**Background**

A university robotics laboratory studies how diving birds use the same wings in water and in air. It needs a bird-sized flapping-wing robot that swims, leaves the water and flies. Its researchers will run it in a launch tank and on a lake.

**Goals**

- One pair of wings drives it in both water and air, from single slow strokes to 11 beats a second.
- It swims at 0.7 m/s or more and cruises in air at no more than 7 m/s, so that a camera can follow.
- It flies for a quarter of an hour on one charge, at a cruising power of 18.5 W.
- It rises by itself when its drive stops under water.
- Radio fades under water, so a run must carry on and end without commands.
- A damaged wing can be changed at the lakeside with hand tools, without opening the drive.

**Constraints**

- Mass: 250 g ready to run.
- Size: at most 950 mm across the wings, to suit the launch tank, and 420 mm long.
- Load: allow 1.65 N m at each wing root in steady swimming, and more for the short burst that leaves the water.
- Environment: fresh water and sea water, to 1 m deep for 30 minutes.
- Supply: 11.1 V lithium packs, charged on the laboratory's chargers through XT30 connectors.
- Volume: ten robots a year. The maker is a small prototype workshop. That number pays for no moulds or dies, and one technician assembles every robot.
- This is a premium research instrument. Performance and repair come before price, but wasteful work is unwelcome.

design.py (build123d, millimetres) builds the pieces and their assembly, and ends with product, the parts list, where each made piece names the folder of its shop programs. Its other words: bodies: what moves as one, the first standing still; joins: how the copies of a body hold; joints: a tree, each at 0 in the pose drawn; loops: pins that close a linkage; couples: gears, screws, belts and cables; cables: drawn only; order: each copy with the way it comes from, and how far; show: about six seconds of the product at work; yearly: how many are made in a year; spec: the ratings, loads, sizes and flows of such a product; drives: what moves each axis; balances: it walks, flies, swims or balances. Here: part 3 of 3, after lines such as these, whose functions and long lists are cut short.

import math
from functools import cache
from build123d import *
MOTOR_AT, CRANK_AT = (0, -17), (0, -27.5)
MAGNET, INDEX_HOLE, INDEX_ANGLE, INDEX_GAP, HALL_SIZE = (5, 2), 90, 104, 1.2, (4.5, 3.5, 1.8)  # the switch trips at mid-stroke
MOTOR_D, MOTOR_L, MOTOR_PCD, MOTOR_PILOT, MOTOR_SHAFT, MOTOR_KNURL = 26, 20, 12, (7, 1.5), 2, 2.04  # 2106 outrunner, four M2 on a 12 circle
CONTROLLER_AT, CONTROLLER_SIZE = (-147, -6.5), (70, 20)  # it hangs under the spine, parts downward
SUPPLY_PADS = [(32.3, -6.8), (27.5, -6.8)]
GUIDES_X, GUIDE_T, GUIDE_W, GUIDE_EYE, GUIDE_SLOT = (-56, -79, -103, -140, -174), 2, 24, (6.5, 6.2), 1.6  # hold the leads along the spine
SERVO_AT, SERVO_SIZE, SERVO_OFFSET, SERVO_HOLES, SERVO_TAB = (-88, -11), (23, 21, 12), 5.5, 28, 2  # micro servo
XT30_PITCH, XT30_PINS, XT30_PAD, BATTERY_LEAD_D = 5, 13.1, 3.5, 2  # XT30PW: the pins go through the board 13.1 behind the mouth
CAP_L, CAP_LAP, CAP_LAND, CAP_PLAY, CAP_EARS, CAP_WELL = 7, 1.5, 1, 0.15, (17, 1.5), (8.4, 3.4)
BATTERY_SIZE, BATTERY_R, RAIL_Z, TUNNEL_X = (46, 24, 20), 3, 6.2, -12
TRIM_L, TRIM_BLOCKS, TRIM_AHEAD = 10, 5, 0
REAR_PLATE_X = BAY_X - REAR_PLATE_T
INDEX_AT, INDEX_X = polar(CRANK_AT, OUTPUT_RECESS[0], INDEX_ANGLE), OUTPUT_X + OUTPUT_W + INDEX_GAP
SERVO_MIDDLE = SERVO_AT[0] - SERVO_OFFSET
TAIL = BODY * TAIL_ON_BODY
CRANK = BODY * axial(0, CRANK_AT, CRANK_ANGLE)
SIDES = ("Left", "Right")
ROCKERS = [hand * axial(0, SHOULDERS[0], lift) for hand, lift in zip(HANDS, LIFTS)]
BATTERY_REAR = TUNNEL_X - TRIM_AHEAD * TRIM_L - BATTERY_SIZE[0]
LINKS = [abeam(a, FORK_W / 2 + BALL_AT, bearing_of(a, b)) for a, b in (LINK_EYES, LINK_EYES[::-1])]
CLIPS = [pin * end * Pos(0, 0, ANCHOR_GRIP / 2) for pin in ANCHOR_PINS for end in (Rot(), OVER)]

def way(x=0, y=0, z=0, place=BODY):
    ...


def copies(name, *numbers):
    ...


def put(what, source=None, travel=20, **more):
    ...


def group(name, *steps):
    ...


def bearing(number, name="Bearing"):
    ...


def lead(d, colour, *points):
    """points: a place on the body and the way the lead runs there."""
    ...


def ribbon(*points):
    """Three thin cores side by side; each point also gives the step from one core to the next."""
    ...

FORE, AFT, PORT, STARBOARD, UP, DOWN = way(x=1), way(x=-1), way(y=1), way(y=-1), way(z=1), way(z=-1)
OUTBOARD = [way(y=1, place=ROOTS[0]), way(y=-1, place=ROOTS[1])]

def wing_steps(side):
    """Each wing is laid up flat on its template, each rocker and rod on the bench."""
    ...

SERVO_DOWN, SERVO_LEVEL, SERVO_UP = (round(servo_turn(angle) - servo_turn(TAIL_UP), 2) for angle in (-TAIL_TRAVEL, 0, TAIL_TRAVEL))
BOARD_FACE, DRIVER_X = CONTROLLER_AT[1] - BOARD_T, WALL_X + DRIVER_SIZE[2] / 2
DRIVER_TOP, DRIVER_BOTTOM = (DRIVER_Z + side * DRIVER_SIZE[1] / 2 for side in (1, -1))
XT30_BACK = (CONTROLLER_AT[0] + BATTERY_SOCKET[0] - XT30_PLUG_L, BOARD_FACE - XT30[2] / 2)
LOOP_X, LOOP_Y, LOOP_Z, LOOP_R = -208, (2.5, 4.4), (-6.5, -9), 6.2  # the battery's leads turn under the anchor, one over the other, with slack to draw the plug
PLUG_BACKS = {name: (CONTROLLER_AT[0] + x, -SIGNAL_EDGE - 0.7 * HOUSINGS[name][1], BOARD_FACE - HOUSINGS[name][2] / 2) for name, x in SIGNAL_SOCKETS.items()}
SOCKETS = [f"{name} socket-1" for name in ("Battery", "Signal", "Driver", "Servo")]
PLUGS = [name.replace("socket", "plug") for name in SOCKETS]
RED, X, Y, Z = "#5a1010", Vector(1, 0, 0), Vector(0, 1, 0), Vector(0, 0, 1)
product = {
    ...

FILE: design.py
    # Battery rail, 11.1 V, 18 A peak: pack with its own protection and cell balancing > XT30 plug (the isolator, sealed by its O-ring, within reach under the spine) > 20 A fuse and shunt on the controller > supply leads > motor driver.
    # 7.4 V rail, 2 A, step-down converter on the controller: tail servo, by the servo lead (JST GH, 3 pins), which also carries its pulse.
    # 3.3 V rail, 0.15 A, regulator on the controller: radio and processor, inertial sensor, current amplifier, and the index switch by the index lead (JST SH, 3 pins).
    # Motor: three phase leads from the 20 A driver, and a sensor lead for the three Hall sensors, which the driver feeds with 5 V.
    # Driver: throttle and telemetry by the driver lead (JST SH, 4 pins, the fourth empty). The controller counts the motor's turns from each index pulse, so it knows where the wings are.
    # Beat rate and tail angle are stored by radio before a run, which ends on its timer, on a stall or on low voltage; without throttle pulses the driver stops.
    "cables": [
        *(lead(BATTERY_LEAD_D, colour, ((BATTERY_REAR + 5, BATTERY_SIZE[1] / 2, RAIL_Z + 2.5 + 2.5 * k), Y), ((BATTERY_REAR - 3, 19 + k, RAIL_Z + 2.5 + 2 * k), -X), ((-82, 15 + 2.3 * k, 6 + k), (-1, -0.3, -0.15)),
               ((GUIDES_X[2], 7.2 + 2.2 * k, 2.6), -X), ((GUIDES_X[-1], 7.2 + 2.2 * k, 2.6), -X),
               ((LOOP_X, LOOP_Y[k] + LOOP_R, LOOP_Z[k]), -X), ((LOOP_X - LOOP_R, LOOP_Y[k], LOOP_Z[k]), -Y), ((LOOP_X, LOOP_Y[k] - LOOP_R, LOOP_Z[k]), X),
               *(((XT30_BACK[0] - aft, XT30_PITCH * (k - 0.5), XT30_BACK[1]), X) for aft in (CAP_L, 0))) for k, colour in enumerate(("black", RED))),
        *(lead(2, colour, ((CONTROLLER_AT[0] + x, -y, CONTROLLER_AT[1]), Z), ((CONTROLLER_AT[0] + x + 7, 6.8 + 2.4 * k, 0.2), X), ((DRIVER_X - 7, 6.8 + 2.4 * k, 0.2), X),
               ((DRIVER_X, 6.8 + 2.4 * k, DRIVER_TOP), -Z)) for k, ((x, y), colour) in enumerate(zip(SUPPLY_PADS, (RED, "black")))),
        *(lead(d, "black", ((REAR_PLATE_X - 2.3, y, MOTOR_AT[1] - math.sqrt(MOTOR_D**2 / 4 - y**2)), -Z), ((REAR_PLATE_X - 11.5, y, -39), -X), ((DRIVER_X, y, DRIVER_BOTTOM - 5), Z),
               ((DRIVER_X, y, DRIVER_BOTTOM), Z)) for d, y in ((1.5, -2.7), (1.5, -1), (1.5, 0.7), (1.8, 2.6))),
        *ribbon(((SERVO_MIDDLE - SERVO_SIZE[0] / 2, -13, SERVO_AT[1] - 3.5), -X, 0.8 * Y), ((-138, -17, -14), -X, 0.8 * Y), ((-147, -18, -11), (-0.7, 0.4, 0.6), (0.7, 0.6, 0)), (PLUG_BACKS["servo"], Y, X)),
        *ribbon((PLUG_BACKS["driver"], -Y, X), ((-125, -17, -4.5), (0.2, 0, 1), X), ((-118, -11, 2.8), (1, 0.6, 0.1), (0.4, -0.7, 0)), ((GUIDES_X[2], -8.5, 2.8), X, -0.8 * Y),
                ((DRIVER_X - 7, -9.5, 2.8), X, -0.8 * Y), ((DRIVER_X, -9.5, DRIVER_TOP), -Z, -0.8 * Y)),
        *ribbon((PLUG_BACKS["index"], -Y, X), ((-116.5, -16.5, -5), (0.2, 0, 1), X), ((-111, -10, -0.2), (1, 0.8, 0.1), (0.5, -0.6, 0)), ((GUIDES_X[2], -6.3, 0), X, -0.8 * Y),
                ((GUIDES_X[0], -6.3, 0), X, -0.8 * Y), ((REAR_PLATE_X - 1.5, -10.3, -6.6), X, -0.8 * Y), ((-28, -10.5, -7.5), (1, 0, -0.2), -0.8 * Y),
                ((INDEX_X + 0.6, -10, -14.5), (0.2, 0.3, -1), -0.8 * Y), ((INDEX_X + HALL_SIZE[2] / 2, INDEX_AT[0] - HALL_SIZE[0] / 2, INDEX_AT[1]), Y, -0.8 * Z)),
    ],
    "order": [
        group("motor", put(["Motor stator-1", "Motor rotor-1"]), put("Motor pinion-1", FORE)),
        group("rear plate", put("Rear plate-1"), put(bearing(1), FORE), put(bearing(1, "Crank bearing"), FORE), put("@motor", AFT), put(copies("Motor screw", 1, 2, 3, 4), FORE)),
        group("layshaft", put("Layshaft-1"), put("Lay wheel-1", AFT)),
        group("output wheel", put("Output wheel-1"), put("Index magnet-1", FORE)),
        group("saddle", put("Saddle-1"), put(copies("Float insert", 1, 2), UP), put("Index switch-1", STARBOARD)),
        *wing_steps(0), *wing_steps(1),
        group("controller", put("Controller board-1"), put(SOCKETS, DOWN), put("Battery shroud-1", AFT), put("Battery pin potting-1", in_place="poured")),
        group("battery plug", put("Battery plug-1"), put("Battery plug cap-1", AFT), put("Battery plug potting-1", in_place="poured"), put("Battery O-ring-1", FORE)),
        group("cradle", put("Cradle-1"), put("Float insert-3", UP), put("@controller", DOWN), put(copies("Board screw", 1, 2), DOWN), put("Motor driver-1", FORE), put("Driver tie-1", in_place="tied"),
              put(["Servo case-1", "Servo arm-1"], PORT, 40), put(copies("Servo screw", 1, 2), PORT)),
        group("tail", put("Tail horn-1"), put("Tail rib-1", way(x=-1, place=TAIL), 30), put(["Tail strip-1", "Edge strip-1", *copies("Swept strip", 1, 2)], way(z=1, place=TAIL)),
              put("Tail plate-1", way(z=1, place=TAIL))),
        group("pushrod", put("Pushrod-1"), *(put([f"{part}-{n}" for part in parts], way(x=-1, place=end)) for n, end in enumerate(LINKS, 1) for parts in (["Link stud"], ["Link socket", "Link ball"]))),
        put("Front plate-1"), put(bearing(2), AFT), put(bearing(1, "Main bearing"), AFT), put(copies("Shoulder pin", 1, 2), AFT, 30), put("@saddle", AFT, 40),
        put("Crankshaft-1", FORE, 40), put("@output wheel", AFT, 40), put("Cross pin-1", way(y=-1, place=CRANK)), put("@layshaft", AFT, 40),
        put("Keel spacer-1", AFT), put("Frame screw-1", FORE), put("@rear plate", AFT, 30), put(copies("Frame screw", 2, 3, 4), AFT, 30),
        put("@Right rocker", FORE, 30), put("@Right rod", FORE), put("@Left rod", FORE), put("Crank clip-1", way(x=1, place=CRANK), 8), put("@Left rocker", FORE, 30),
        put(copies("Shoulder circlip", 1, 2), in_place="opened"),
        put("Spine-1", AFT, 60), put(copies("Collar screw", 1, 2), STARBOARD), put("@cradle", AFT, 210),
        put(PLUGS[1:], STARBOARD), put(["Plug seal-1", "Driver plug seal-1", "Servo plug seal-1", "Battery socket potting-1"], in_place="poured"),
        put("Rear anchor-1", AFT, 50), put("Tail bracket-1", AFT), put("@tail", way(x=-1, z=1, place=TAIL), 40), put("Tail pin-1", STARBOARD, 30),
        put("@pushrod", PORT), put(["Arm screw-1", "Horn screw-1"], PORT), put("Horn nut-1", STARBOARD, 3),
        *(step for k, name in enumerate(SIDES) for step in (
            put(f"@{name} wing", OUTBOARD[k], 40), put(f"Anchor pin-{k + 1}", AFT, 18), *(put(f"Pin clip-{n + 1}", way(x=-1, place=CLIPS[n]), 6) for n in (2 * k, 2 * k + 1)),
            put(f"Clamp screw-{k + 1}", way(z=1, place=ROCKERS[k]), 9))),
        put("Battery-1", UP), *(put(f"Trim block-{k + 1}", UP) for k in range(TRIM_BLOCKS)),
        put("Float-1", UP, 30), put(copies("Float washer", 1, 2, 3), UP, 30), put(copies("Float screw", 1, 2, 3), UP, 30), put("@battery plug", AFT, 18),
    ],
    "show": [
        {"move": {"crank": 720}, "seconds": 2.4, "steady": True},
        {"move": {"crank": 1440, "servo": SERVO_DOWN}, "seconds": 1.4, "steady": True},
        {"move": {"crank": 2520, "servo": SERVO_UP}, "seconds": 1.5, "steady": True},
        {"move": {"crank": 3240, "servo": SERVO_LEVEL}, "seconds": 0.9, "steady": True},
    ],
    # It cruises on 18.5 W, for which 80 % of the pack's 5.8 Wh last a quarter of an hour; the second in which it leaves the water takes 48 W
    "spec": {"grams": 250, "volts": 11.1, "watts": 18.5, "run_hours": 0.25, "loads": [
        {"joint": "crank", "newton_metres": 1.9}, {"joint": "servo", "newton_metres": 0.46}, {"joint": "tail", "newton_metres": 0.45},
        *({"joint": f"{name.lower()} shoulder", "newton_metres": 1.65} for name in SIDES)]},
}
